**Product**
A pneumatic rotary wrist that turns the gripper of a sprue picker by a quarter turn. It hangs at the foot of the picker's arm.

**Who needs it**
A builder of sprue pickers, for new machines and as a spare. Moulding shops run them day and night, and fitters often set the air wrongly.

**Targets**
- 3,000 a year, works cost at most €40
- 90° swing in 0.4 to 2 s; each end adjustable by 5° either way
- 1 kg gripper and sprue, 30 mm radius of gyration
- At least 0.6 N m at 5 bar
- No play at either end under air; end angle steady within 1° from 4 to 6 bar
- 5 million swings between overhauls
- Seals changed at a bench with hand tools

**Loads and surroundings**
- 10 N m against either end stop
- 30 N pull along the output axis
- Filtered air, 4 to 6 bar; 9 bar proof
- Warm, oily air with plastic dust

**Room and mass**
- 130 mm long, 55 mm high, 90 mm from arm face to output tip
- 0.7 kg

**Must fit**
- Arm: four M5 screws on 65.2 × 23 mm. The gripper axis lies midway along the length, 4.5 mm to one side of the pattern's middle.
- A space 50 mm long and 20 mm deep stays free between the two screw pairs.
- Each mounting pad has a lengthwise slot 13.5 mm wide and 7.5 mm deep, and a 5 mm cross hole 12.5 mm from the arm face.
- Gripper: one-screw clamp block, 10 mm bore, 15 mm long
- Air: two M5 × 0.8 fittings with gaskets and 4 mm studs; the picker has the valve and speed controllers

**Maker**
A small machine shop for picker spares. It has no casting or moulding plant. Tooling may cost €8,000. One fitter assembles each unit.

**Design reasoning**

**What the gripper asks for**

1. **The stop sets the strength, not the swing.** The load's inertia is 1 kg × 0.03² = 0.0009 kg m². A 0.4 s swing averages 3.9 rad/s and peaks near 7.9 rad/s, so it arrives with ½ × 0.0009 × 7.9² ≈ 0.03 J. Turning it takes under 0.1 N m. The 0.6 N m target sizes the drive, and the 10 N m stop load sizes the teeth, shaft and bearings.

**Turning air into a quarter turn**

2. **Rack and pinion.** A vane drive would be compact, but its rectangular seal needs a moulding tool, and it needs a separate stop. A cylinder on a crank has play in two pins, and at 45° either side of square its torque falls to 71% just where the gripper must be held. A rack gives the same torque throughout, and its seals are stock O-rings.

3. **16 mm bore, 20 mm pinion.** At 5 bar the piston gives 201 mm² × 0.5 MPa = 100 N. I allow 75% after seal and mesh losses, so 75 N × 10 mm = 0.75 N m. A 12 mm bore would give 0.42 N m and fail. Module 1 with 20 teeth avoids undercut. A quarter turn takes 15.7 mm of stroke.

**End positions without play**

4. **A second rack carries the stops.** Screws that met the piston itself would pass through the pressure chamber and need seals. The mesh play of 0.12 mm, or 0.7°, would also stay between the stopped piston and the gripper. Instead, a plain rack on the far side of the pinion runs onto the stop screws. The piston goes on pressing the pinion against it, which takes up both meshes. This rack needs no seal. It is 12 × 10 mm flat bar in a 12.2 × 10.2 mm channel, so it cannot roll.

5. **Polyurethane buffers.** At 800 N/mm, 0.03 J gives √(2 × 0.03 × 800,000) ≈ 220 N. With the air's push that is about 300 N, or 3 N m. Steel on steel, at an assumed 20,000 N/mm, would pass 1,000 N at every 0.4 s swing. One turn of the M5 screw moves an end by 0.8 mm, or 4.6°.

6. **A fixed throttle behind each port.** Fitters will leave speed controllers open. A 0.4 mm hole then holds the swing to an estimated 0.2 s. The first stroke after venting has no back pressure to slow it, and I estimate 8 N m at the stop. The 10 N m load covers that.

**Getting 10 N m through a small shaft**

7. **Hardened teeth.** 10 N m is 1,000 N at the pitch line, over 11 mm of face inside the edge breaks. Root stress is 1,000 / (11 × 1 × 0.32) ≈ 284 MPa. Contact at the worst point of single-tooth mesh is 0.418 × √(1,064 × 206,000 / (11 × 2.77)) ≈ 1,120 MPa. Soft steel would not last, so the pinion and stop rack are C45 with induction-hardened teeth. The piston's teeth normally carry only the air's 120 N, but they run against the hard pinion in dusty air, so they are hardened too. The knurl's 9.3 mm core sees 63 MPa in torsion.

8. **Two unequal bearings.** The pinion is cut on the shaft and measures 22 mm over its tips, so it must pass through one bearing seat. The arm-side bearing is therefore a 6901 with a 24 mm seat, and the gripper side takes a 6900. At the proof load the smaller one carries about 650 N, half its static rating of about 1,270 N. Its outer ring sits on a shoulder that takes the 30 N pull. A shim and circlip hold the shaft the other way.

**One body for the arm, the air and the shaft**

9. **Extruded 6063-T6, sawn to 82 mm.** Milling from block would cut the sloping roof and pad slots on every piece, and I expect a die-casting mould to cost more than the €8,000 allowed. At 3,000 a year one die pays, and it forms the outline, grooves and slots. Two legs leave 52.4 mm between them for the arm. The piston lies 12 mm above the shaft and the stop rack 14 mm below, which leaves 1.9 mm of wall under the channel. Hard anodising gives the piston's guide rings and seals a wear surface. The length leaves the piston 1.8 mm to the plate with an end set 5° outwards. A 59 mm piston in a 78 mm body would have 0.8 mm, and would meet the plate above about 6 N m, before the buffer had taken the full 10 N m. The piston is 61 mm long, and its 42 mm waist keeps the heads 0.8 mm clear of the pinion at that load.

10. **Steel end plates, the same at both ends.** The 4.5 mm plate holds the stop screw's thread, which aluminium would wear out with repeated setting. One blanking tool serves 6,000 a year. The plate is 38 mm across, so the washers of the upper screws sit on its flat; at 35 mm they would overhang the edge by 0.3 mm. The upper screw holes leave only 2.5 mm to the edge, too little for punching 4.5 mm steel, so all holes are machined.

11. **A brass port bush.** The plate is too thin for 4.5 mm of full thread, tap run-out and a throttle. The bush extends 5 mm into the bore, and a cup in the piston end takes it, so the body grows no longer.

**Making**

- Body: extruded, sawn, drilled, channel broached, milled, bore reamed, hard anodised.
- End plate: blanked, faced on the sealing side, holed on the mill, nickel plated.
- Port bush: turned, tapped, plated.
- Pinion shaft: turned, knurled, hobbed, hardened, ground on journals and knurl crests.
- Piston: turned, waist milled, teeth cut and hardened.
- Stop rack: sawn from bright bar, teeth cut and hardened.
- Bought: bearings, O-rings, acetal guide rings, buffers, dowels, shim, circlip, screws, nuts and washers.

**Assembly and service**

1. Press in the dowels and the front bearing. The racks would block the bearing later.
2. Fit each plate with bush, stop screw, nut, washer and buffer. Back the screw out until the buffer seats on the plate.
3. Close the left end. Slide in the stop rack against its buffer, then the piston, turned square with a blade in its end slot.
4. Close the right end. Both racks now rest 10.5 mm from the middle, on opposite sides, so the pinion enters on any tooth.
5. Insert the shaft with its rear bearing, then shim and circlip. Set 90° under air and lock the nuts.
6. Lead one 4 mm tube from each port up the arm. The ports stand still, so neither tube flexes with the swing.

For new piston seals, take the wrist and gripper off, remove the circlip, draw the shaft by hand and open one end. Before closing it, back the stop screws out again, so that the racks are timed as in steps 2 to 5.

**Check against the brief**

- Swing and adjustment: met. At 5° outwards the buffer core still has 1.8 mm to the plate; at 5° inwards the screw head has 0.9 mm to the nut.
- 0.4 to 2 s: to be tested with the controllers.
- 1 kg payload: to be tested, together with the stop load below.
- Torque: 0.75 N m calculated; the 75% is to be tested.
- Play at the ends: met in rotation under air; along its axis the shaft keeps 0.1 mm. That stays open: the buyer must say whether it counts, and if so a wave spring must load the bearings. Without air only friction holds the gripper.
- Steadiness: not fully shown. From 4 to 6 bar the force rises by 40 N at most, so 40 / 800 = 0.05 mm, or 0.3° of the 1° allowed. The pad's creep and its softening when warm come on top, and must be measured before release.
- 10 N m: to be tested. Contact stress is close to the roughly 1,150 MPa I expect the teeth to endure. The load needs 1,000 / 800 = 1.25 mm of buffer travel. With an end set 5° outwards the piston has 10.5 − 7.85 − 0.87 = 1.8 mm to the plate, so the buffer takes the full load first.
- 30 N pull: met, on the front shoulder; 30 / 1,270 is 2% of that bearing's static rating.
- 9 bar: to be tested on every unit.
- 5 million swings, in oil and dust: to be tested.
- Size: met. 115.7 mm long, 117.5 mm with both ends set 5° outwards; 47.1 mm high; 80 mm from arm face to tip. Within the 130 mm, the picker's fittings and tube bends have 19.5 mm beyond each plate, to be checked against the buyer's types.
- Mass: to be weighed. I planned on 550 g, but the pieces add up to about 340 body + 95 plates + 155 shaft and racks + 70 rest = 660 g, still under 0.7 kg.
- Arm, gripper and air connections: sizes met. M5 holes on 65.2 × 23 mm, axis 4.5 mm off their middle; 22 mm deep between the legs, and 50.4 mm wide at 20 mm depth; slots 13.5 × 7.5 mm; 5 mm cross holes 12.5 mm from the arm face; shaft end 9.9 × 16 mm; 4.5 mm of port thread. The clamp's grip on the knurl at 10 N m is to be tested.
- Bench service: met, with circlip pliers, hex keys, a spanner and a blade for the piston's slot. The front journal is 0.01 mm under its bearing's bore, and the plates have 0.1 mm of play on their dowels.
- Cost and tooling: not costed. Both must be priced against the €40 and €8,000 before release. The extrusion, common plate, flat-bar rack and stock seals serve them.

design.py (build123d, millimetres) builds the pieces and their assembly, and ends with product, the parts list, where each made piece names the folder of its shop programs. Its other words: bodies: what moves as one, the first standing still; joins: how the copies of a body hold; joints: a tree, each at 0 in the pose drawn; flexible: thin and springy; stops: copies that meet at the end of a range; couples: gears, screws, belts and cables; order: each copy with the way it comes from, and how far; show: about six seconds of the product at work; stands: false if it is held, hung or bolted down; mounted: what a wall, door or bench holds; part_of: the larger machine; yearly: how many are made in a year; spec: the ratings, loads, sizes and flows of such a product; drives: what moves each axis; tools: tool points with their payload.

FILE: design.py
"""Pneumatic 90 degree gripper wrist for a sprue picker.

An air piston with rack teeth turns a pinion shaft. A second rack, on the other side of the
pinion, runs against the buffers on two stop screws, which set the end angles and take up the
backlash there. A fixed throttle behind each port limits the speed.
"""
import math

from build123d import *


# Body. x runs along it, y from the shaft face to the leg tips, z from the shaft's axis to the roof.
BODY_L = 82
AXIS_H = 21  # flat side to the shaft's axis
ROOF_Z = 26
ROOF_W = 16.5  # the roof's flat
FACE_W = 33  # the face that the shaft leaves
FOOT_BEVEL = 5  # from the shaft face to the flat side
BORE_Y = 19.5  # middle of the roof, the plates and both racks
FLOOR_Y = 42  # between the legs
SHOULDER_Z = 15.3  # where the roof meets the legs
TIP_Y = 64
LEG_T = 14.8
LEG_W = 33  # at the tip
LEG_R = 5
CREST_R, FACE_R, EDGE_R = 5, 1, 0.5
FLUTE_R, FLUTE_DEPTH, FLUTE_PITCH = 1, 0.45, 3.8
FACE_FLUTE_Z = 9
FORK_W, FORK_DEPTH = 13.5, 7.5
MOUNT_PITCH = 23  # M5 holes for the picker's arm, across the prongs of one leg
MOUNT_SPAN = 65.2  # the same holes, from leg to leg
MOUNT_THREAD = 10
CROSS_Y = 51.5
LEAD = 0.5  # chamfer at bore mouths and shaft ends
MOUTH = 0.3  # chamfer at small holes

# Threads: diameter, pitch
M4, M5 = (4, 0.7), (5, 0.8)
DRILL_POINT = 140
DRILL_PAST = 3  # tap drill beyond the thread

# Gearing
MODULE, TEETH, PRESSURE_ANGLE = 1, 20, 20
BACKLASH = 0.06  # off each tooth
ROOT_R = 0.3
PINION_W = 12
PILOT_D, PILOT_L = 17.4, 1  # leads the teeth, and its cone rolls the piston's flat square to them
RACK_GAPS = 11
SWING = 90

# Piston
PISTON_Z = 12
BORE_D = 16  # H8 once anodised
BORE_COAT = 0.03  # room in the bore for the hard anodising
RAMP_D, RAMP_ANGLE, RAMP_BLEND = 17, 20, 3  # lead-in for the seals at both mouths, ISO 3601-2
RECESS_L, RECESS_ANGLE = 22, 14  # the bore is RAMP_D wide at the pinion's window, so a passing seal meets no edge
PISTON_D, PISTON_L, WAIST_L, WAIST_R = 15.8, 61, 42, 0.5
GUIDE_X, GUIDE_W, GUIDE_ROOT_D, GUIDE_D, GUIDE_SPLIT = 22, 2.5, 13, 15.95, 1
SEAL_X, SEAL_GROOVE_W, SEAL_ROOT_D = 25.7, 3.2, 11.75  # 11% squeeze, light for low drag
PISTON_SEAL = (11.6, 2.4)  # bore, cord
CUP_D, CUP_DEPTH = 8, 8  # lightens each head and takes the port bush's nose
SLOT_W, SLOT_DEPTH = 2, 0.8  # across each end, in line with the teeth: a blade clocks the piston by it
FACE_SEAL = (20, 1.5)  # 2% larger than its groove, so it stays in
FACE_GROOVE_D, FACE_GROOVE_W, FACE_GROOVE_DEPTH = 22.6, 2, 1.15

# Stop rack: flat bar as wide as the pinion, in a channel that keeps it from rolling
STOP_Z = -14  # the channel carries no pressure and needs no seal
STOP_RACK_R, CHANNEL_PLAY = 0.5, 0.2  # corners of the bar, and its play in width and height
BUFFER_D, BUFFER_CORE, BUFFER_THREAD, BUFFER_PAD = 9, 7, 5.5, 4  # polyurethane on a steel core, 800 N/mm

# Shaft and bearings. Bearings: bore, outside, width, outside of the inner ring.
SHAFT_OUT = 16
KNURL_D = 9.9  # over the ground crests: it passes through the front bearing
KNURL_STARTS, KNURL_LEAD, KNURL_ROWS = 26, 54, 16  # diamond knurl DIN 82 RGE 1.2, crossing at 60 degrees
KNURL_DEPTH, KNURL_ROOT, KNURL_ANGLE = 0.3, 0.1, 120  # its grooves, in a section through the axis
OPENING_D = 14
FRONT_BEARING, FRONT_Y = (10, 22, 6, 13.8), 4  # 6900-2RS C3
REAR_BEARING, REAR_Y = (12, 24, 6, 15.8), 32  # 6901ZZ
# Each bearing has one tight ring, so it keeps its clearance and the shaft draws out with the rear one.
SEAT_GRIP, JOURNAL_PLAY = 0.02, 0.01  # front bearing: seat N7, journal g6
JOURNAL_GRIP = 0.005  # rear bearing: journal k5, seat H7
SHIM = (21, 23.9, 0.3)  # chosen from 0.1 to 0.8 for 0.1 of end play
COLLAR = 1.25  # shaft shoulders over the journals
COLLAR_R = 0.5  # at the pinion's rear face
RELIEF_W, RELIEF_DEPTH = 1, 0.2  # for the grinding wheel
CAVITY_D = 22.8  # round the pinion
SEAT_CLEAR = 0.3  # under the rear bearing, and under the front one's inner ring and seal
SHOULDER_D = 19  # the front bearing's outer ring bears outside this
CIRCLIP_D, CIRCLIP_T, CIRCLIP_SLOT = 25.2, 1.2, 1.3  # DIN 472 24 x 1.2
CIRCLIP_B, CIRCLIP_LUG, CIRCLIP_GAP, CIRCLIP_HOLE = 2.6, 4.4, 5.2, 2

# End plate: half its outline as (across, height, corner radius), from the foot to the apex
PLATE_T = 4.5  # blanked from strip, and faced on the side that seals
PLATE_HALF = [(0, -AXIS_H, 30), (15.5, -20.3, 3.5), (19.3, 17.1, 5), (0, 28, 13)]
PLATE_EDGE_R = 1
PLATE_SCREWS = [(side * across, z) for across, z in ((14.25, 13.2), (11.25, -15.5)) for side in (-1, 1)]
PLATE_HOLE_D = 4.3  # ISO 273 fine
PLATE_THREAD = 9  # in the body
DOWELS = [(side * 12, -3) for side in (-1, 1)]  # locate and clock the plate
DOWEL_D, DOWEL_L, DOWEL_OUT = 3, 8, 2.5  # ISO 2338 m6
DOWEL_GRIP, DOWEL_PLAY = 0.02, 0.1  # in the body, in the plate
DOWEL_DRILL, DOWEL_PAST = 2.8, 1  # ahead of the reamer

# Port bush, pressed into the plate from inside. Its end is the sunk seat for an M5 x 0.8 fitting, ISO 16030.
PORT_FACE_D, PORT_FACE_DEPTH = 9.5, 0.3
PORT_THREAD, BUSH_GRIP = 4.5, 0.04
TAP_LEAD = 1.5  # pitches of run-out beyond the port's full thread, so a fitting seats on its gasket
FLANGE_D, FLANGE_T, FLANGE_PLAY = 11, 0.6, 0.2  # the air presses it onto its seat
NOSE_D, NOSE_L = 7, 5
THROTTLE_D = 0.4

# Fasteners
BUTTON_D, BUTTON_H, BUTTON_L, BUTTON_KEY = 7.6, 2.2, 12, 2.5  # ISO 7380 M4, length
NECK_D, NECK_L = 3.5, 1.5  # under the button head, where the washer is captive
CAP_D, CAP_H, CAP_L, CAP_KEY, CAP_FLUTES = 8.5, 5, 20, 4, 36  # ISO 4762 M5, length
NUT_AF, NUT_H = 8, 4  # DIN 934 M5
PLATE_WASHER = (3.6, 7, 1.2)  # bore, outside, thickness
STOP_WASHER = (5.1, 8.8, 1.6)  # DIN 7980

# Ratings: air pressure, share of the piston's force that reaches the shaft, quickest swing, gripper
BAR, MOST_BAR, PROOF_BAR = 5, 6, 9
EFFICIENCY, SWING_SECONDS, PAYLOAD_KG = 0.75, 0.4, 1
# The gripper, 30 mm in radius of gyration, meets a buffer with 0.03 J and 3 N m in the quickest rated swing.
# With the speed controllers wide open, the throttles hold it to 0.2 s, 0.05 J and 3.5 N m at 6 bar,
# and the first stroke after venting to 0.4 J and 8 N m.
KNOCK = 10  # N m at a stop, proof load

# Worked out
END_X = BODY_L / 2
PLATE_X = END_X + PLATE_T
LEG_Z = LEG_W / 2 - AXIS_H
MOUNT_HOLES = [(end * MOUNT_SPAN / 2, LEG_Z + side * MOUNT_PITCH / 2) for end in (-1, 1) for side in (-1, 1)]
PITCH_R = MODULE * TEETH / 2
TIP_R = PITCH_R + MODULE
RACK_PITCH = math.pi * MODULE
STROKE = math.radians(SWING) * PITCH_R
PISTON_LINE = PISTON_Z - PITCH_R  # a rack's pitch line, from its own axis
STOP_LINE = -STOP_Z - PITCH_R
STOP_RACK_H = 2 * (STOP_LINE + MODULE)
STOP_RACK_L = PISTON_L - 2 * (BUFFER_CORE + BUFFER_PAD)  # with both buffers it equals the piston, so the plates time the two racks
CHANNEL = (PINION_W + CHANNEL_PLAY, STOP_RACK_H + CHANNEL_PLAY, STOP_RACK_R)  # width, height, corners
REAMED_D = BORE_D + BORE_COAT
RAMP_L, RECESS_RAMP_L = ((RAMP_D - REAMED_D) / 2 / math.tan(math.radians(angle)) for angle in (RAMP_ANGLE, RECESS_ANGLE))
FRONT_SEAT_D = FRONT_BEARING[1] - SEAT_GRIP
FRONT_JOURNAL_D, REAR_JOURNAL_D = FRONT_BEARING[0] - JOURNAL_PLAY, REAR_BEARING[0] + JOURNAL_GRIP
FRONT_END = FRONT_Y + FRONT_BEARING[2]
REAR_END = REAR_Y + REAR_BEARING[2]
CIRCLIP_Y = REAR_END + SHIM[2]
CAVITY_Y = FRONT_END + MOUTH
CLEAR_Y = FRONT_Y - SEAT_CLEAR
PILOT_Y = BORE_Y - PINION_W / 2 - PILOT_L
KNURL_RISE = KNURL_LEAD / KNURL_STARTS / 2  # from one row of diamonds to the next
KNURL_END = (KNURL_ROWS + 1) * KNURL_RISE - SHAFT_OUT
BUFFER_X = (STOP_RACK_L + STROKE) / 2 + BUFFER_PAD  # between pad and core
STOP_TIP_X = BUFFER_X + BUFFER_CORE - BUFFER_THREAD
PORT_Z = PLATE_T - PORT_FACE_DEPTH
PORT_TAPPED, PORT_DRILLED = PORT_THREAD + TAP_LEAD * M5[1], PORT_THREAD + DRILL_PAST
DOWEL_DEPTH, DOWEL_SOCKET = DOWEL_L - DOWEL_OUT, DOWEL_OUT + MOUTH
NEWTONS_A_BAR = 0.1 * math.pi * BORE_D**2 / 4
ON_FLOOR = (Align.CENTER, Align.CENTER, Align.MIN)


def turned(outline, axis=Axis.Z):
    """A solid of revolution from (radius, place along the axis) points."""
    with BuildPart() as solid:
        with BuildSketch(Plane.XZ):
            Polygon(*[p if axis == Axis.Z else p[::-1] for p in outline], align=None)
        revolve(axis=axis)
    return solid.part


def blind_hole(size, depth, drill=None, past=0):
    """A blind hole below z = 0, with its mouth chamfer and the drill's point. A smaller drill goes past a tap or reamer."""
    r, core, floor = size / 2, (drill or size) / 2, -depth - past
    point = core / math.tan(math.radians(DRILL_POINT / 2))
    step = [(r, -depth), (core, -depth)] if drill else []
    return turned([(0, 0), (r + MOUTH, 0), (r, -MOUTH), *step, (core, floor), (0, floor - point)])


def tapped_hole(thread, depth):
    return blind_hole(thread[0], depth, thread[0] - thread[1], DRILL_PAST)


def piston_bore():
    """The bore along x, with a ramp at each mouth and the recess at the pinion's window."""
    r, wide = REAMED_D / 2, RAMP_D / 2
    half = [(RECESS_L / 2, wide), (RECESS_L / 2 + RECESS_RAMP_L, r), (END_X - RAMP_L, r), (END_X, wide), (END_X, 0)]
    with BuildPart() as bore:
        with BuildSketch() as outline:
            Polygon(*half, *[(-x, y) for x, y in half[::-1]], align=None)
            fillet([v for v in outline.vertices() if abs(abs(v.X) + RAMP_L - END_X) < 0.01], RAMP_BLEND)
        revolve(axis=Axis.X)
    return bore.part


def body_corners():
    """The extrusion's corners as (y, z, radius), anticlockwise."""
    return [
        (0, -FACE_W / 2, FACE_R), (FOOT_BEVEL, -AXIS_H, FACE_R), (TIP_Y, -AXIS_H, EDGE_R), (TIP_Y, LEG_W - AXIS_H, EDGE_R),
        (FLOOR_Y, SHOULDER_Z, FACE_R), (BORE_Y + ROOF_W / 2, ROOF_Z, CREST_R), (BORE_Y - ROOF_W / 2, ROOF_Z, CREST_R), (0, FACE_W / 2, FACE_R)]


def body_section():
    """The extrusion's outline with its flutes and the legs' fork."""
    corners = body_corners()
    shoulder, rear_crest, front_crest, eaves = (Vector(c[:2]) for c in corners[-4:])
    middle = (front_crest - eaves).length / 2  # from a crest to the middle flute of a slope
    front, rear = (front_crest - eaves).normalized(), (shoulder - rear_crest).normalized()
    roof = [Plane(at, x_dir=way, z_dir=(0, 0, 1)) for at, way in ((front_crest - front * middle, front), ((BORE_Y, ROOF_Z), (1, 0)), (rear_crest + rear * middle, rear))]
    proud = FLUTE_R - FLUTE_DEPTH
    with BuildSketch() as section:
        with BuildLine():
            FilletPolyline(*[c[:2] for c in corners], radius=[c[2] for c in corners], close=True)
        make_face()
        with Locations(*roof), Locations(*[(k * FLUTE_PITCH, proud) for k in (-1, 0, 1)]):
            Circle(FLUTE_R, mode=Mode.SUBTRACT)
        with Locations((-proud, FACE_FLUTE_Z), (-proud, -FACE_FLUTE_Z)):
            Circle(FLUTE_R, mode=Mode.SUBTRACT)
        with Locations((TIP_Y, LEG_Z)):
            SlotOverall(2 * FORK_DEPTH, FORK_W, mode=Mode.SUBTRACT)
        fillet([v for v in section.vertices() if v.X > TIP_Y - 0.01 and abs(v.Y - LEG_Z) < FORK_W / 2 + 0.01], EDGE_R)
    return section.sketch


def make_body():
    section = Plane.YZ * body_section()
    front_r, rear_r, cavity_r = FRONT_SEAT_D / 2, REAR_BEARING[1] / 2, CAVITY_D / 2
    seat_y, slot_y = REAR_Y - SEAT_CLEAR, CIRCLIP_Y + CIRCLIP_SLOT
    cross_bore = turned([
        (0, 0), (OPENING_D / 2, 0), (OPENING_D / 2, CLEAR_Y), (SHOULDER_D / 2, CLEAR_Y), (SHOULDER_D / 2, FRONT_Y),
        (front_r, FRONT_Y), (front_r, FRONT_END), (front_r + MOUTH, CAVITY_Y),
        (cavity_r, CAVITY_Y), (cavity_r, seat_y), (rear_r, seat_y),
        (rear_r, CIRCLIP_Y), (CIRCLIP_D / 2, CIRCLIP_Y), (CIRCLIP_D / 2, slot_y), (rear_r, slot_y),
        (rear_r, FLOOR_Y - LEAD), (rear_r + LEAD, FLOOR_Y), (0, FLOOR_Y)])
    plate_hole, mount_hole = tapped_hole(M4, PLATE_THREAD), tapped_hole(M5, MOUNT_THREAD)
    bore, dowel_hole = piston_bore(), blind_hole(DOWEL_D - DOWEL_GRIP, DOWEL_DEPTH, DOWEL_DRILL, DOWEL_PAST)
    with BuildPart() as body:
        extrude(section, amount=END_X, both=True)
        # Gap between the legs
        with BuildSketch():
            with Locations((0, FLOOR_Y)):
                RectangleRounded(BODY_L - 2 * LEG_T, TIP_Y, LEG_R, align=(Align.CENTER, Align.MIN))
        extrude(amount=ROOF_Z, both=True, mode=Mode.SUBTRACT)
        # Piston bore and stop rack channel
        with Locations((0, BORE_Y, PISTON_Z)):
            add(bore, mode=Mode.SUBTRACT)
        with BuildSketch(Plane.YZ):
            with Locations((BORE_Y, STOP_Z)):
                RectangleRounded(*CHANNEL)
        extrude(amount=END_X, both=True, mode=Mode.SUBTRACT)
        chamfer([e for e in body.edges(Select.LAST) if abs(e.center().X) > END_X - 0.01], LEAD)
        for end in (1, -1):
            face = Plane((end * END_X, BORE_Y, 0), x_dir=(0, end, 0), z_dir=(end, 0, 0))
            # Groove for the plate's O-ring
            with BuildSketch(face):
                with Locations((0, PISTON_Z)):
                    Circle(FACE_GROOVE_D / 2)
                    Circle(FACE_GROOVE_D / 2 - FACE_GROOVE_W, mode=Mode.SUBTRACT)
            extrude(amount=-FACE_GROOVE_DEPTH, mode=Mode.SUBTRACT)
            with Locations(face), Locations(*PLATE_SCREWS):
                add(plate_hole, mode=Mode.SUBTRACT)
            with Locations(face), Locations(*DOWELS):
                add(dowel_hole, mode=Mode.SUBTRACT)
            with Locations(face * Pos(end * (CROSS_Y - BORE_Y), LEG_Z)):
                CounterSinkHole(M5[0] / 2, M5[0] / 2 + MOUTH, END_X, 90)
        # Opening, bearing seats, pinion cavity and circlip groove
        with Locations(Rot(-90, 0, 0)):
            add(cross_bore, mode=Mode.SUBTRACT)
        # Four M5 holes for the picker's arm
        with Locations(*[Location((x, TIP_Y, z), (-90, 0, 0)) for x, z in MOUNT_HOLES]):
            add(mount_hole, mode=Mode.SUBTRACT)
    return body.part


def plate_corners():
    """The plate's whole outline, anticlockwise."""
    return PLATE_HALF + [(-x, y, r) for x, y, r in PLATE_HALF[-2:0:-1]]


def make_end_plate():
    corners, socket = plate_corners(), blind_hole(DOWEL_D + DOWEL_PLAY, DOWEL_SOCKET)
    with BuildPart() as plate:
        with BuildSketch():
            with BuildLine():
                FilletPolyline(*[c[:2] for c in corners], radius=[c[2] for c in corners], close=True)
            make_face()
        extrude(amount=PLATE_T)
        fillet(plate.edges().group_by(Axis.Z)[-1], PLATE_EDGE_R)
        with Locations(*[(x, y, PLATE_T) for x, y in PLATE_SCREWS]):
            CounterSinkHole(PLATE_HOLE_D / 2, PLATE_HOLE_D / 2 + MOUTH, PLATE_T, 90)
        # M5 thread for the stop screw
        with Locations((0, STOP_Z, PLATE_T)):
            CounterSinkHole(M5[0] / 2, M5[0] / 2 + MOUTH, PLATE_T, 90)
        # From the inner face: seat for the port bush and sockets for the dowels
        with Locations(Location((0, PISTON_Z, 0), (180, 0, 0))):
            Hole((FLANGE_D + FLANGE_PLAY) / 2, FLANGE_T)
            with Locations((0, 0, -FLANGE_T)):
                CounterSinkHole(PORT_FACE_D / 2, PORT_FACE_D / 2 + MOUTH, PLATE_T, 90)
        with Locations(*[Location(spot, (180, 0, 0)) for spot in DOWELS]):
            add(socket, mode=Mode.SUBTRACT)
    return plate.part


def make_port_bush():
    """The M5 port with the throttle in its floor. z = 0 lies in the plate's inner face."""
    seat, flange, nose = (PORT_FACE_D + BUSH_GRIP) / 2, FLANGE_D / 2, NOSE_D / 2
    blank = turned([
        (0, -NOSE_L), (nose - LEAD, -NOSE_L), (nose, LEAD - NOSE_L), (nose, 0), (flange, 0), (flange, FLANGE_T),
        (seat, FLANGE_T), (seat, PORT_Z - MOUTH), (seat - MOUTH, PORT_Z), (0, PORT_Z)])
    port = blind_hole(M5[0], PORT_TAPPED, M5[0] - M5[1], PORT_DRILLED - PORT_TAPPED)
    with BuildPart() as bush:
        add(blank)
        with Locations((0, 0, PORT_Z)):
            add(port, mode=Mode.SUBTRACT)
        Hole(THROTTLE_D / 2)
    return bush.part


def pinion_section():
    """Involute spur gear with a tooth on +x."""
    angle = math.radians(PRESSURE_ANGLE)
    base_r, root_r = PITCH_R * math.cos(angle), PITCH_R - 1.25 * MODULE

    def flank(r, side):
        roll = math.acos(min(base_r / r, 1))
        half = (RACK_PITCH / 2 - BACKLASH) / (2 * PITCH_R) + (math.tan(angle) - angle) - (math.tan(roll) - roll)
        return r * math.cos(half), side * r * math.sin(half)

    radii = [base_r + (TIP_R - base_r) * (k / 5) ** 1.5 for k in range(6)]
    with BuildSketch() as tooth:
        with BuildLine():
            for side in (-1, 1):
                Line((0, 0), flank(base_r, side))
                Spline(*[flank(r, side) for r in radii])
            ThreePointArc(flank(TIP_R, -1), (TIP_R, 0), flank(TIP_R, 1))
        make_face()
    with BuildSketch() as gear:
        Circle(root_r)
        with PolarLocations(0, TEETH):
            add(tooth.sketch)
        fillet([v for v in gear.vertices() if abs(math.hypot(v.X, v.Y) - root_r) < 0.01], ROOT_R)
    return gear.sketch


def shaft_outline():
    """The shaft as (radius, z), from its tip. z = 0 lies in the body's shaft face."""
    knurl, front, rear = KNURL_D / 2, FRONT_JOURNAL_D / 2, REAR_JOURNAL_D / 2
    root = knurl - KNURL_DEPTH
    return [
        (0, -SHAFT_OUT), (knurl - LEAD, -SHAFT_OUT), (root, LEAD - KNURL_DEPTH - SHAFT_OUT), (root, KNURL_END - LEAD),
        (knurl, KNURL_END), (knurl, FRONT_Y - LEAD), (front, FRONT_Y),
        (front, FRONT_END - RELIEF_W), (front - RELIEF_DEPTH, FRONT_END - RELIEF_W), (front - RELIEF_DEPTH, FRONT_END),
        (front + COLLAR, FRONT_END), (PILOT_D / 2, PILOT_Y), (PILOT_D / 2, BORE_Y),
        (rear + COLLAR, BORE_Y), (rear + COLLAR, REAR_Y),
        (rear - RELIEF_DEPTH, REAR_Y), (rear - RELIEF_DEPTH, REAR_Y + RELIEF_W), (rear, REAR_Y + RELIEF_W),
        (rear, REAR_END - LEAD), (rear - LEAD, REAR_END), (0, REAR_END)]


def knurl_diamond():
    """One flat-topped diamond of the knurl, where two ridges cross. It stands on the root circle at +x."""
    root, sunk = KNURL_D / 2 - KNURL_DEPTH, 0.05
    helix = math.atan(2 * math.pi * root / KNURL_LEAD)
    foot = (KNURL_RISE - KNURL_ROOT / 2) * math.sin(helix)
    top = foot - KNURL_DEPTH * math.tan(math.radians(KNURL_ANGLE / 2)) * math.sin(helix)
    crest = math.sqrt((KNURL_D / 2) ** 2 - (top / math.cos(helix)) ** 2)
    with BuildPart() as diamond:
        for hand, mode in ((1, Mode.ADD), (-1, Mode.INTERSECT)):
            with BuildSketch(Plane.XY.rotated((hand * math.degrees(helix), 0, 0))):
                Polygon((root - sunk, -foot), (crest, -top), (crest, top), (root - sunk, foot), align=None)
            extrude(amount=2 * KNURL_RISE, both=True, mode=mode)
    return diamond.part


def make_pinion_shaft():
    teeth, half = Plane.XY.offset(BORE_Y) * pinion_section(), PINION_W / 2
    blank = turned([(0, -half), (TIP_R - LEAD, -half), (TIP_R, LEAD - half), (TIP_R, half - LEAD), (TIP_R - LEAD, half), (0, half)])
    core, diamond = turned(shaft_outline()), knurl_diamond()
    rows = [Location((0, 0, row * KNURL_RISE - SHAFT_OUT), (0, 0, (row + 0.5) * 180 / KNURL_STARTS)) for row in range(1, KNURL_ROWS + 1)]
    with BuildPart() as shaft:
        extrude(teeth, amount=half, both=True)
        with Locations((0, 0, BORE_Y)):
            add(blank, mode=Mode.INTERSECT)  # chamfers the teeth, which slide into mesh
        add(core)
        fillet([e for e in shaft.edges().filter_by(GeomType.CIRCLE) if e.is_closed and abs(e.arc_center.Z - BORE_Y - half) < 0.01], COLLAR_R)
        with Locations(*rows), PolarLocations(0, KNURL_STARTS):
            add(diamond)
    return shaft.part


def rack_cut(line, flat_l):
    """The flat and the tooth gaps of a rack along x, teeth towards +z, pitch line at z = line."""
    lean = math.tan(math.radians(PRESSURE_ANGLE))
    half = (RACK_PITCH / 2 + BACKLASH) / 2
    top, root = line + MODULE, line - 1.25 * MODULE
    with BuildSketch() as gap:
        Polygon((-half + 1.25 * MODULE * lean, root), (half - 1.25 * MODULE * lean, root),
                (half + MODULE * lean, top), (-half - MODULE * lean, top), align=None)
        fillet(gap.vertices().group_by(Axis.Y)[0], ROOT_R)
    with BuildSketch(Plane.XZ) as cut:
        with Locations((0, top)):
            RectangleRounded(flat_l, BORE_D, WAIST_R, align=(Align.CENTER, Align.MIN))
        with GridLocations(RACK_PITCH, 0, RACK_GAPS, 1):
            add(gap.sketch)
    return cut.sketch


def make_rack_piston():
    r, end = PISTON_D / 2, PISTON_L / 2
    grooves = [p for x, w, d in ((GUIDE_X, GUIDE_W, GUIDE_ROOT_D), (SEAL_X, SEAL_GROOVE_W, SEAL_ROOT_D))
               for p in ((r, x), (d / 2, x), (d / 2, x + w), (r, x + w))]
    point = CUP_D / 2 / math.tan(math.radians(DRILL_POINT / 2))
    half = [*grooves, (r, end - LEAD), (r - LEAD, end), (CUP_D / 2, end), (CUP_D / 2, end - CUP_DEPTH), (0, end - CUP_DEPTH - point)]
    blank, teeth = turned(half + [(radius, -x) for radius, x in half[::-1]], Axis.X), rack_cut(PISTON_LINE, WAIST_L)
    with BuildPart() as piston:
        add(blank)
        extrude(teeth, amount=BORE_D, both=True, mode=Mode.SUBTRACT)
        with GridLocations(PISTON_L, 0, 2, 1):
            Box(2 * SLOT_DEPTH, BORE_D, SLOT_W, mode=Mode.SUBTRACT)
    return piston.part


def make_stop_rack():
    teeth = rack_cut(STOP_LINE, BODY_L)
    with BuildPart() as rack:
        with BuildSketch(Plane.YZ):
            RectangleRounded(PINION_W, STOP_RACK_H, STOP_RACK_R)
        extrude(amount=STOP_RACK_L / 2, both=True)
        chamfer(rack.edges().filter_by(Plane.YZ), MOUTH)
        extrude(teeth, amount=PINION_W, both=True, mode=Mode.SUBTRACT)
    return rack.part


# Bought parts

def make_inner_ring(bearing):
    bore, _, width, ring_d = bearing
    with BuildPart() as ring:
        Cylinder(ring_d / 2, width, align=ON_FLOOR)
        Hole(bore / 2)
        chamfer(ring.edges().filter_by(GeomType.CIRCLE).group_by(SortBy.RADIUS)[0], 0.3)
    return ring.part


def make_outer_ring(bearing):
    """The outer ring with its two sunk shields and their crimped rims."""
    _, outside, width, ring_d = bearing
    r, lip = outside / 2, ring_d / 2 + 0.2
    side = [(lip, 0.3), (r - 1.9, 0.3), (r - 1.7, 0.7), (r - 1.2, 0.7), (r - 1.2, 0), (r - 0.3, 0), (r, 0.3)]
    return turned(side + [(radius, width - z) for radius, z in side[::-1]])


def make_circlip():
    outer = CIRCLIP_D / 2
    reach, across = outer - CIRCLIP_LUG + CIRCLIP_HOLE, CIRCLIP_GAP / 2 + CIRCLIP_HOLE
    turn = math.asin(across / reach)
    with BuildPart() as ring:
        with BuildSketch() as flat:
            Circle(outer + CIRCLIP_B)
            with Locations((0, -0.2 * CIRCLIP_B)):
                Circle(outer - 0.8 * CIRCLIP_B, mode=Mode.SUBTRACT)
            with Locations(Rot(0, 0, math.degrees(turn))), Locations((-CIRCLIP_GAP / 4, -outer)):
                Rectangle(2 * CIRCLIP_HOLE + CIRCLIP_GAP / 2, 2 * CIRCLIP_LUG)
            mirror(about=Plane.YZ)
            Circle(outer, mode=Mode.INTERSECT)
            Rectangle(CIRCLIP_GAP, 2 * outer, align=(Align.CENTER, Align.MAX), mode=Mode.SUBTRACT)
            fillet(flat.vertices(), 0.2 * CIRCLIP_B)
            with Locations(*[(side * across, -reach * math.cos(turn)) for side in (-1, 1)]):
                Circle(CIRCLIP_HOLE / 2, mode=Mode.SUBTRACT)
        extrude(amount=CIRCLIP_T)
    return ring.part


def make_o_ring(bore, cord):
    with BuildPart() as ring:
        Torus((bore + cord) / 2, cord / 2)
    return ring.part


def make_guide_ring():
    with BuildPart() as ring:
        with BuildSketch():
            Circle(GUIDE_D / 2)
            Circle(GUIDE_ROOT_D / 2, mode=Mode.SUBTRACT)
            Rectangle(GUIDE_SPLIT, GUIDE_D, align=(Align.CENTER, Align.MIN), mode=Mode.SUBTRACT)
        extrude(amount=GUIDE_W / 2 - 0.05, both=True)
    return ring.part


def make_spring_washer(bore, outside, thickness):
    with BuildPart() as washer:
        Cylinder(outside / 2, thickness, align=ON_FLOOR)
        fillet(washer.edges().filter_by(GeomType.CIRCLE), thickness / 6)
        Hole(bore / 2)
        with Locations(Location((outside / 2, 0, thickness / 2), (30, 0, 0))):
            Box(outside, 0.25, 4 * thickness, mode=Mode.SUBTRACT)
    return washer.part


def make_shim():
    bore, outside, thickness = SHIM
    with BuildPart() as shim:
        Cylinder(outside / 2, thickness, align=ON_FLOOR)
        Hole(bore / 2)
    return shim.part


def make_dowel():
    with BuildPart() as pin:
        Cylinder(DOWEL_D / 2, DOWEL_L, align=ON_FLOOR)
        chamfer(pin.edges().filter_by(GeomType.CIRCLE), MOUTH)
    return pin.part


def make_buffer_core():
    with BuildPart() as core:
        Cylinder(BUFFER_D / 2, BUFFER_CORE, align=ON_FLOOR)
        chamfer(core.edges().group_by(Axis.Z)[-1], MOUTH)
        with Locations((0, 0, BUFFER_CORE)):
            CounterSinkHole(M5[0] / 2, M5[0] / 2 + MOUTH, BUFFER_THREAD, 90)
    return core.part


def make_buffer_pad():
    with BuildPart() as pad:
        Cylinder(BUFFER_D / 2, BUFFER_PAD, align=ON_FLOOR)
        fillet(pad.edges().group_by(Axis.Z)[0], LEAD)
    return pad.part


def shank(thread, length, neck=()):
    r, tip = thread[0] / 2, 0.6 * thread[1]
    return turned([(0, 0), (0, -length), (r - tip, -length), (r, tip - length), *(neck or [(r, 0)])])


def make_plate_screw():
    r, rim, crown = BUTTON_D / 2, 0.7, 0.75 * BUTTON_KEY
    thread = shank(M4, BUTTON_L, [(M4[0] / 2, -NECK_L), (NECK_D / 2, -NECK_L), (NECK_D / 2, 0)])
    with BuildPart() as screw:
        with BuildSketch(Plane.XZ):
            with BuildLine():
                Polyline((crown, BUTTON_H), (0, BUTTON_H), (0, 0), (r, 0), (r, rim))
                RadiusArc((r, rim), (crown, BUTTON_H), -r)
            make_face()
        revolve(axis=Axis.Z)
        add(thread)
        with BuildSketch(Plane.XY.offset(BUTTON_H)):
            RegularPolygon(BUTTON_KEY / 2, 6, major_radius=False)
        extrude(amount=-0.65 * BUTTON_H, mode=Mode.SUBTRACT)
    return screw.part


def make_stop_screw():
    thread = shank(M5, CAP_L)
    with BuildPart() as screw:
        Cylinder(CAP_D / 2, CAP_H, align=ON_FLOOR)
        fillet(screw.edges().group_by(Axis.Z)[-1], LEAD)
        with BuildSketch():  # straight knurl on the head
            with PolarLocations(CAP_D / 2, CAP_FLUTES):
                RegularPolygon(0.2, 4)
        extrude(amount=0.7 * CAP_H, mode=Mode.SUBTRACT)
        add(thread)
        with BuildSketch(Plane.XY.offset(CAP_H)):
            RegularPolygon(CAP_KEY / 2, 6, major_radius=False)
        extrude(amount=-0.55 * CAP_H, mode=Mode.SUBTRACT)
    return screw.part


def make_lock_nut():
    r = NUT_AF / 2 - 0.1
    bevels = turned([(0, 0), (r, 0), (r + 1, 0.6), (r + 1, NUT_H - 0.6), (r, NUT_H), (0, NUT_H)])
    with BuildPart() as nut:
        with BuildSketch():
            RegularPolygon(NUT_AF / 2, 6, major_radius=False)
        extrude(amount=NUT_H)
        add(bevels, mode=Mode.INTERSECT)
        Hole(M5[0] / 2)
    return nut.part


if __name__ == "__main__":
    housing = Pos(0, 0, AXIS_H)
    on_axis = housing * Rot(-90, 0, 0)  # z along the shaft, towards the legs
    ends = [housing * Plane((end * END_X, BORE_Y, 0), x_dir=(0, end, 0), z_dir=(end, 0, 0)).location for end in (1, -1)]
    stops = [end * Pos(0, STOP_Z, PLATE_T) for end in ends]
    screws = [end * Pos(x, y, PLATE_T) for end in ends for x, y in PLATE_SCREWS]
    piston = housing * Location((STROKE / 2, BORE_Y, PISTON_Z), (180, 0, 0))
    heads = [piston * Rot(0, 90 * end, 0) for end in (1, -1)]

    plate, plate_screw, stop_screw, lock_nut = make_end_plate(), make_plate_screw(), make_stop_screw(), make_lock_nut()
    piston_seal, face_seal, guide_ring = make_o_ring(*PISTON_SEAL), make_o_ring(*FACE_SEAL), make_guide_ring()
    plate_washer, stop_washer = make_spring_washer(*PLATE_WASHER), make_spring_washer(*STOP_WASHER)
    port_bush, dowel, buffer_core, buffer_pad = make_port_bush(), make_dowel(), make_buffer_core(), make_buffer_pad()

    assembly = Compound(children=[
        housing * make_body(),  # Body-1
        on_axis * Rot(0, 0, SWING / 2) * make_pinion_shaft(),  # Pinion shaft-1
        piston * make_rack_piston(),  # Rack piston-1
        housing * Pos(-STROKE / 2, BORE_Y, STOP_Z) * make_stop_rack(),  # Stop rack-1
        on_axis * Pos(0, 0, FRONT_Y) * make_outer_ring(FRONT_BEARING),  # Front bearing outer ring-1
        on_axis * Pos(0, 0, FRONT_Y) * make_inner_ring(FRONT_BEARING),  # Front bearing inner ring-1
        on_axis * Pos(0, 0, REAR_Y) * make_outer_ring(REAR_BEARING),  # Rear bearing outer ring-1
        on_axis * Pos(0, 0, REAR_Y) * make_inner_ring(REAR_BEARING),  # Rear bearing inner ring-1
        on_axis * Pos(0, 0, REAR_END) * make_shim(),  # Shim-1
        on_axis * Pos(0, 0, CIRCLIP_Y) * make_circlip(),  # Circlip-1
        *[head * Pos(0, 0, SEAL_X + SEAL_GROOVE_W / 2) * piston_seal for head in heads],  # Piston seal
        *[head * Pos(0, 0, GUIDE_X + GUIDE_W / 2) * guide_ring for head in heads],  # Guide ring
        *[end * Pos(0, PISTON_Z, -FACE_GROOVE_DEPTH / 2) * face_seal for end in ends],  # Plate seal
        *[end * Pos(x, y, -DOWEL_DEPTH) * dowel for end in ends for x, y in DOWELS],  # Dowel
        *[end * plate for end in ends],  # End plate
        *[end * Pos(0, PISTON_Z) * port_bush for end in ends],  # Port bush
        *[place * Rot(0, 0, 100) * plate_washer for place in screws],  # Plate washer
        *[place * Pos(0, 0, PLATE_WASHER[2]) * plate_screw for place in screws],  # Plate screw
        *[stop * stop_washer for stop in stops],  # Stop washer
        *[stop * Pos(0, 0, STOP_WASHER[2]) * lock_nut for stop in stops],  # Lock nut
        *[stop * Pos(0, 0, STOP_TIP_X + CAP_L - PLATE_X) * stop_screw for stop in stops],  # Stop screw
        *[stop * Pos(0, 0, BUFFER_X - PLATE_X) * buffer_core for stop in stops],  # Buffer core
        *[stop * Pos(0, 0, BUFFER_X - BUFFER_PAD - PLATE_X) * buffer_pad for stop in stops],  # Buffer pad
    ])


def copies(name, *numbers):
    return [f"{name}-{n}" for n in numbers]


def end_steps(n, way):
    """Closing one end. The plate is fitted out on the bench, and hangs on its dowels until the screws are in."""
    out, inward = [way, 0, 0], [-way, 0, 0]
    return [
        {"group": f"stop {n}", "steps": [
            {"put": [f"Stop screw-{n}"]},
            {"put": [f"Lock nut-{n}"], "from": inward, "travel": 25},
            {"put": [f"Stop washer-{n}"], "from": inward, "travel": 25}]},
        {"group": f"plate {n}", "steps": [
            {"put": [f"End plate-{n}"]},
            {"put": [f"Port bush-{n}"], "from": inward, "travel": 10},
            {"put": [f"@stop {n}"], "from": out, "travel": 25},
            {"put": [f"Buffer core-{n}", f"Buffer pad-{n}"], "from": inward, "travel": 10}]},
        {"put": [f"Plate seal-{n}"], "from": out, "travel": 10},
        {"put": [f"@plate {n}"], "from": out, "travel": 20},
        *[{"put": [f"Plate screw-{k}", f"Plate washer-{k}"], "from": out, "travel": 20} for k in range(4 * n - 3, 4 * n + 1)]]


PISTON_RINGS = {"Guide ring-1": 1, "Guide ring-2": -1, "Piston seal-1": 1, "Piston seal-2": -1}  # fitted on the bench, each from its own end
SEMS = "button head screw ISO 7380 M4x12 with captive spring washer"
BUFFER = "polyurethane buffer 9 x 11, 95 Shore A, bonded to a steel core tapped M5"

product = {
    "name": "Pneumatic 90 degree gripper wrist",
    "yearly": 3000,
    "part_of": "sprue picker",
    "stands": False,
    "mounted": ["Body-1"],
    "pieces": {
        "Body": {"folder": "body", "material": "aluminium 6063-T6", "finish": "#5e5b60 anodised aluminium", "threads": [
            {"male": False, "d": M4[0], "pitch": M4[1], "from": [end * END_X, BORE_Y + across, z], "to": [end * (END_X - PLATE_THREAD), BORE_Y + across, z]}
            for end in (1, -1) for across, z in PLATE_SCREWS]},
        "End plate": {"folder": "end_plate", "material": "mild steel S235", "finish": "nickel", "threads": [
            {"male": False, "d": M5[0], "pitch": M5[1], "from": [0, STOP_Z, PLATE_T], "to": [0, STOP_Z, 0]}]},
        "Port bush": {"folder": "port_bush", "material": "brass C360", "finish": "nickel", "threads": [
            {"male": False, "d": M5[0], "pitch": M5[1], "from": [0, 0, PORT_Z], "to": [0, 0, PORT_Z - PORT_TAPPED]}]},
        "Pinion shaft": {"folder": "pinion_shaft", "material": "steel C45", "finish": "blackened steel"},
        "Rack piston": {"folder": "rack_piston", "material": "steel C45", "finish": "phosphated steel"},
        "Stop rack": {"folder": "stop_rack", "material": "steel C45", "finish": "phosphated steel"},
        "Front bearing outer ring": {"bought": "BEARING 6900", "finish": "blackened steel"},
        "Front bearing inner ring": {"bought": "BEARING 6900"},
        "Rear bearing outer ring": {"bought": "BEARING 6901"},
        "Rear bearing inner ring": {"bought": "BEARING 6901"},
        "Circlip": {"bought": "bore circlip DIN 472 24 x 1.2, groove 25.2 x 1.3", "material": "spring steel", "finish": "steel", "grams": 1.4, "flexible": True},
        "Shim": {"bought": "bearing shim ring 21 x 23.9 x 0.3", "material": "steel", "finish": "steel", "grams": 0.25},
        "Piston seal": {"bought": "ORING 11.6x2.4", "material": "rubber NBR", "finish": "black rubber"},
        "Plate seal": {"bought": "ORING 20x1.5", "material": "rubber NBR", "finish": "black rubber"},
        "Guide ring": {"bought": "split piston guide ring 16 x 13 x 2.4", "material": "acetal (POM)", "finish": "white plastic", "grams": 0.2, "flexible": True},
        "Dowel": {"bought": "ISO2338 3x8"},
        "Plate screw": {"bought": SEMS, "material": "steel", "finish": "nickel", "grams": 1.6,
                        "threads": [{"male": True, "d": M4[0], "pitch": M4[1], "from": [0, 0, -NECK_L], "to": [0, 0, -BUTTON_L]}]},
        "Plate washer": {"bought": SEMS, "material": "spring steel", "finish": "zinc steel", "grams": 0.2},
        "Stop screw": {"bought": "ISO4762 M5x20", "finish": "blackened steel"},
        "Lock nut": {"bought": "hexagon nut DIN 934 M5", "material": "steel", "finish": "zinc steel", "grams": 1.1,
                     "threads": [{"male": False, "d": M5[0], "pitch": M5[1], "from": [0, 0, 0], "to": [0, 0, NUT_H]}]},
        "Stop washer": {"bought": "spring lock washer M5, DIN 7980, square section, 5.1 x 8.8 x 1.6", "material": "spring steel", "finish": "blackened steel", "grams": 0.5},
        "Buffer core": {"bought": BUFFER, "material": "steel", "finish": "zinc steel", "grams": 2.6,
                        "threads": [{"male": False, "d": M5[0], "pitch": M5[1], "from": [0, 0, BUFFER_CORE], "to": [0, 0, BUFFER_CORE - BUFFER_THREAD]}]},
        "Buffer pad": {"bought": BUFFER, "material": "TPU", "finish": "#c8922a plastic", "grams": 0.3},
    },
    "bodies": {
        "housing": ["Body-1"],
        "shaft": ["Pinion shaft-1", "Front bearing inner ring-1", "Rear bearing inner ring-1"],
        "piston": ["Rack piston-1", *copies("Piston seal", 1, 2), *copies("Guide ring", 1, 2)],
        "stop rack": ["Stop rack-1"],
    },
    # The front journal and the rear seat are push fits: those two rings are held by their bearings' balls.
    "joins": [
        ["Front bearing outer ring-1", "Body-1", "press"],
        ["Rear bearing inner ring-1", "Pinion shaft-1", "press"],
        *[[pin, "Body-1", "press"] for pin in copies("Dowel", 1, 2, 3, 4)],
        *[[f"Port bush-{n}", f"End plate-{n}", "press"] for n in (1, 2)],
    ],
    "joints": [
        {"name": "swing", "type": "hinge", "on": "housing", "moves": "shaft", "at": [0, BORE_Y, AXIS_H], "axis": [0, -1, 0], "range": [0, SWING]},
        {"name": "piston", "type": "slide", "on": "housing", "moves": "piston", "at": [0, BORE_Y, AXIS_H + PISTON_Z], "axis": [-1, 0, 0], "range": [0, STROKE]},
        {"name": "stop rack", "type": "slide", "on": "housing", "moves": "stop rack", "at": [0, BORE_Y, AXIS_H + STOP_Z], "axis": [1, 0, 0], "range": [0, STROKE]},
    ],
    "couples": [
        {"follows": "swing", "drive": "piston", "ratio": SWING / STROKE, "between": ["Pinion shaft-1", "Rack piston-1"]},
        {"follows": "stop rack", "drive": "swing", "ratio": STROKE / SWING, "between": ["Stop rack-1", "Pinion shaft-1"]},
    ],
    # Each stop screw moves its end by 4.6 degrees a turn, and is set within 5 degrees either way.
    # Its buffer is screwed home on the tip with thread locker.
    "stops": [
        {"joint": "stop rack", "at": 0, "between": ["Stop rack-1", "Buffer pad-2"]},
        {"joint": "stop rack", "at": STROKE, "between": ["Stop rack-1", "Buffer pad-1"]},
    ],
    # Supply: filtered air at 4 to 6 bar from the picker's swing valve, through one M5 port in each plate.
    # A meter-out speed controller in each tube sets the swing to 0.4 to 2 s; the fixed throttles guard against a wrong setting.
    # The wrist has no electrics, and is sold without fittings and tubes.
    # After seal drag and mesh, 75 N at the piston is 0.75 N m at the shaft.
    "drives": [{"joint": "piston", "by": ["Body-1", "Rack piston-1"], "rated": round(EFFICIENCY * BAR * NEWTONS_A_BAR),
                "peak": round(EFFICIENCY * MOST_BAR * NEWTONS_A_BAR), "speed": round(STROKE / SWING_SECONDS), "brake": False}],
    "tools": [{"on": "Pinion shaft-1", "at": [0, -SHAFT_OUT, AXIS_H], "payload_kg": PAYLOAD_KG}],
    # Bores, teeth and seals are greased as they go in; the grease is no piece
    "order": [
        {"put": ["Body-1"]},
        {"put": copies("Dowel", 1, 2), "from": [1, 0, 0], "travel": 10},
        {"put": copies("Dowel", 3, 4), "from": [-1, 0, 0], "travel": 10},
        {"put": ["Front bearing outer ring-1", "Front bearing inner ring-1"], "from": [0, 1, 0], "travel": 70},
        # Timing. The stop screws are backed out until their buffers seat on the plates. The stop rack is pushed
        # against the left buffer; the piston is left 1 mm proud, and the right plate pushes it flush. Each rack
        # then lies on a shoulder, 10.5 mm from the middle on opposite sides, and the pinion enters on any tooth.
        # The stop screws are set to 90 degrees last.
        *end_steps(2, -1),
        {"put": ["Stop rack-1"], "from": [1, 0, 0], "travel": 70},
        {"group": "piston", "steps": [
            {"put": ["Rack piston-1"]},
            *[{"put": [ring], "from": [way, 0, 0], "travel": 15} for ring, way in PISTON_RINGS.items()]]},
        {"put": ["@piston"], "from": [1, 0, 0], "travel": 70},  # on a blade in its slot; the seals then keep it from rolling
        *end_steps(1, 1),
        {"group": "shaft", "steps": [
            {"put": ["Pinion shaft-1"]},
            {"put": ["Rear bearing outer ring-1", "Rear bearing inner ring-1"], "from": [0, 1, 0], "travel": 12}]},
        {"put": ["@shaft"], "from": [0, 1, 0], "travel": 85},
        {"put": ["Shim-1"], "from": [0, 1, 0], "travel": 35},
        {"put": ["Circlip-1"], "from": [0, 1, 0], "travel": 35},
    ],
    "show": [{"move": {"piston": to}, "seconds": seconds} for swing in (1.2, 0.6) for to, seconds in ((STROKE, swing), (STROKE, 0.6), (0, swing), (0, 0.6))],
    "spec": {
        "grams": 660,
        "mates": [["Port bush-1", "M5"], ["Port bush-2", "M5"], ["Body-1", "M5"]],
        "work": [{"drive": "piston", "by": "fluid", "out": "swing", "travel": SWING, "newtons": 650, "rated": round(BAR * NEWTONS_A_BAR)}],
        "loads": [{"in": "Body-1", "bar": PROOF_BAR}, {"joint": "swing", "newton_metres": KNOCK},
                  {"on": "Pinion shaft-1", "newtons": 30 * PAYLOAD_KG, "way": [0, -1, 0], "at": [0, -SHAFT_OUT, AXIS_H]}],  # the gripper at 3 g
        "flows": [{"of": "air", "bar": MOST_BAR, "in": [end * (PLATE_X - 1), BORE_Y, AXIS_H + PISTON_Z],
                   "out": [end * (END_X - NOSE_L - 1), BORE_Y, AXIS_H + PISTON_Z], "bore": THROTTLE_D} for end in (1, -1)],
    },
}
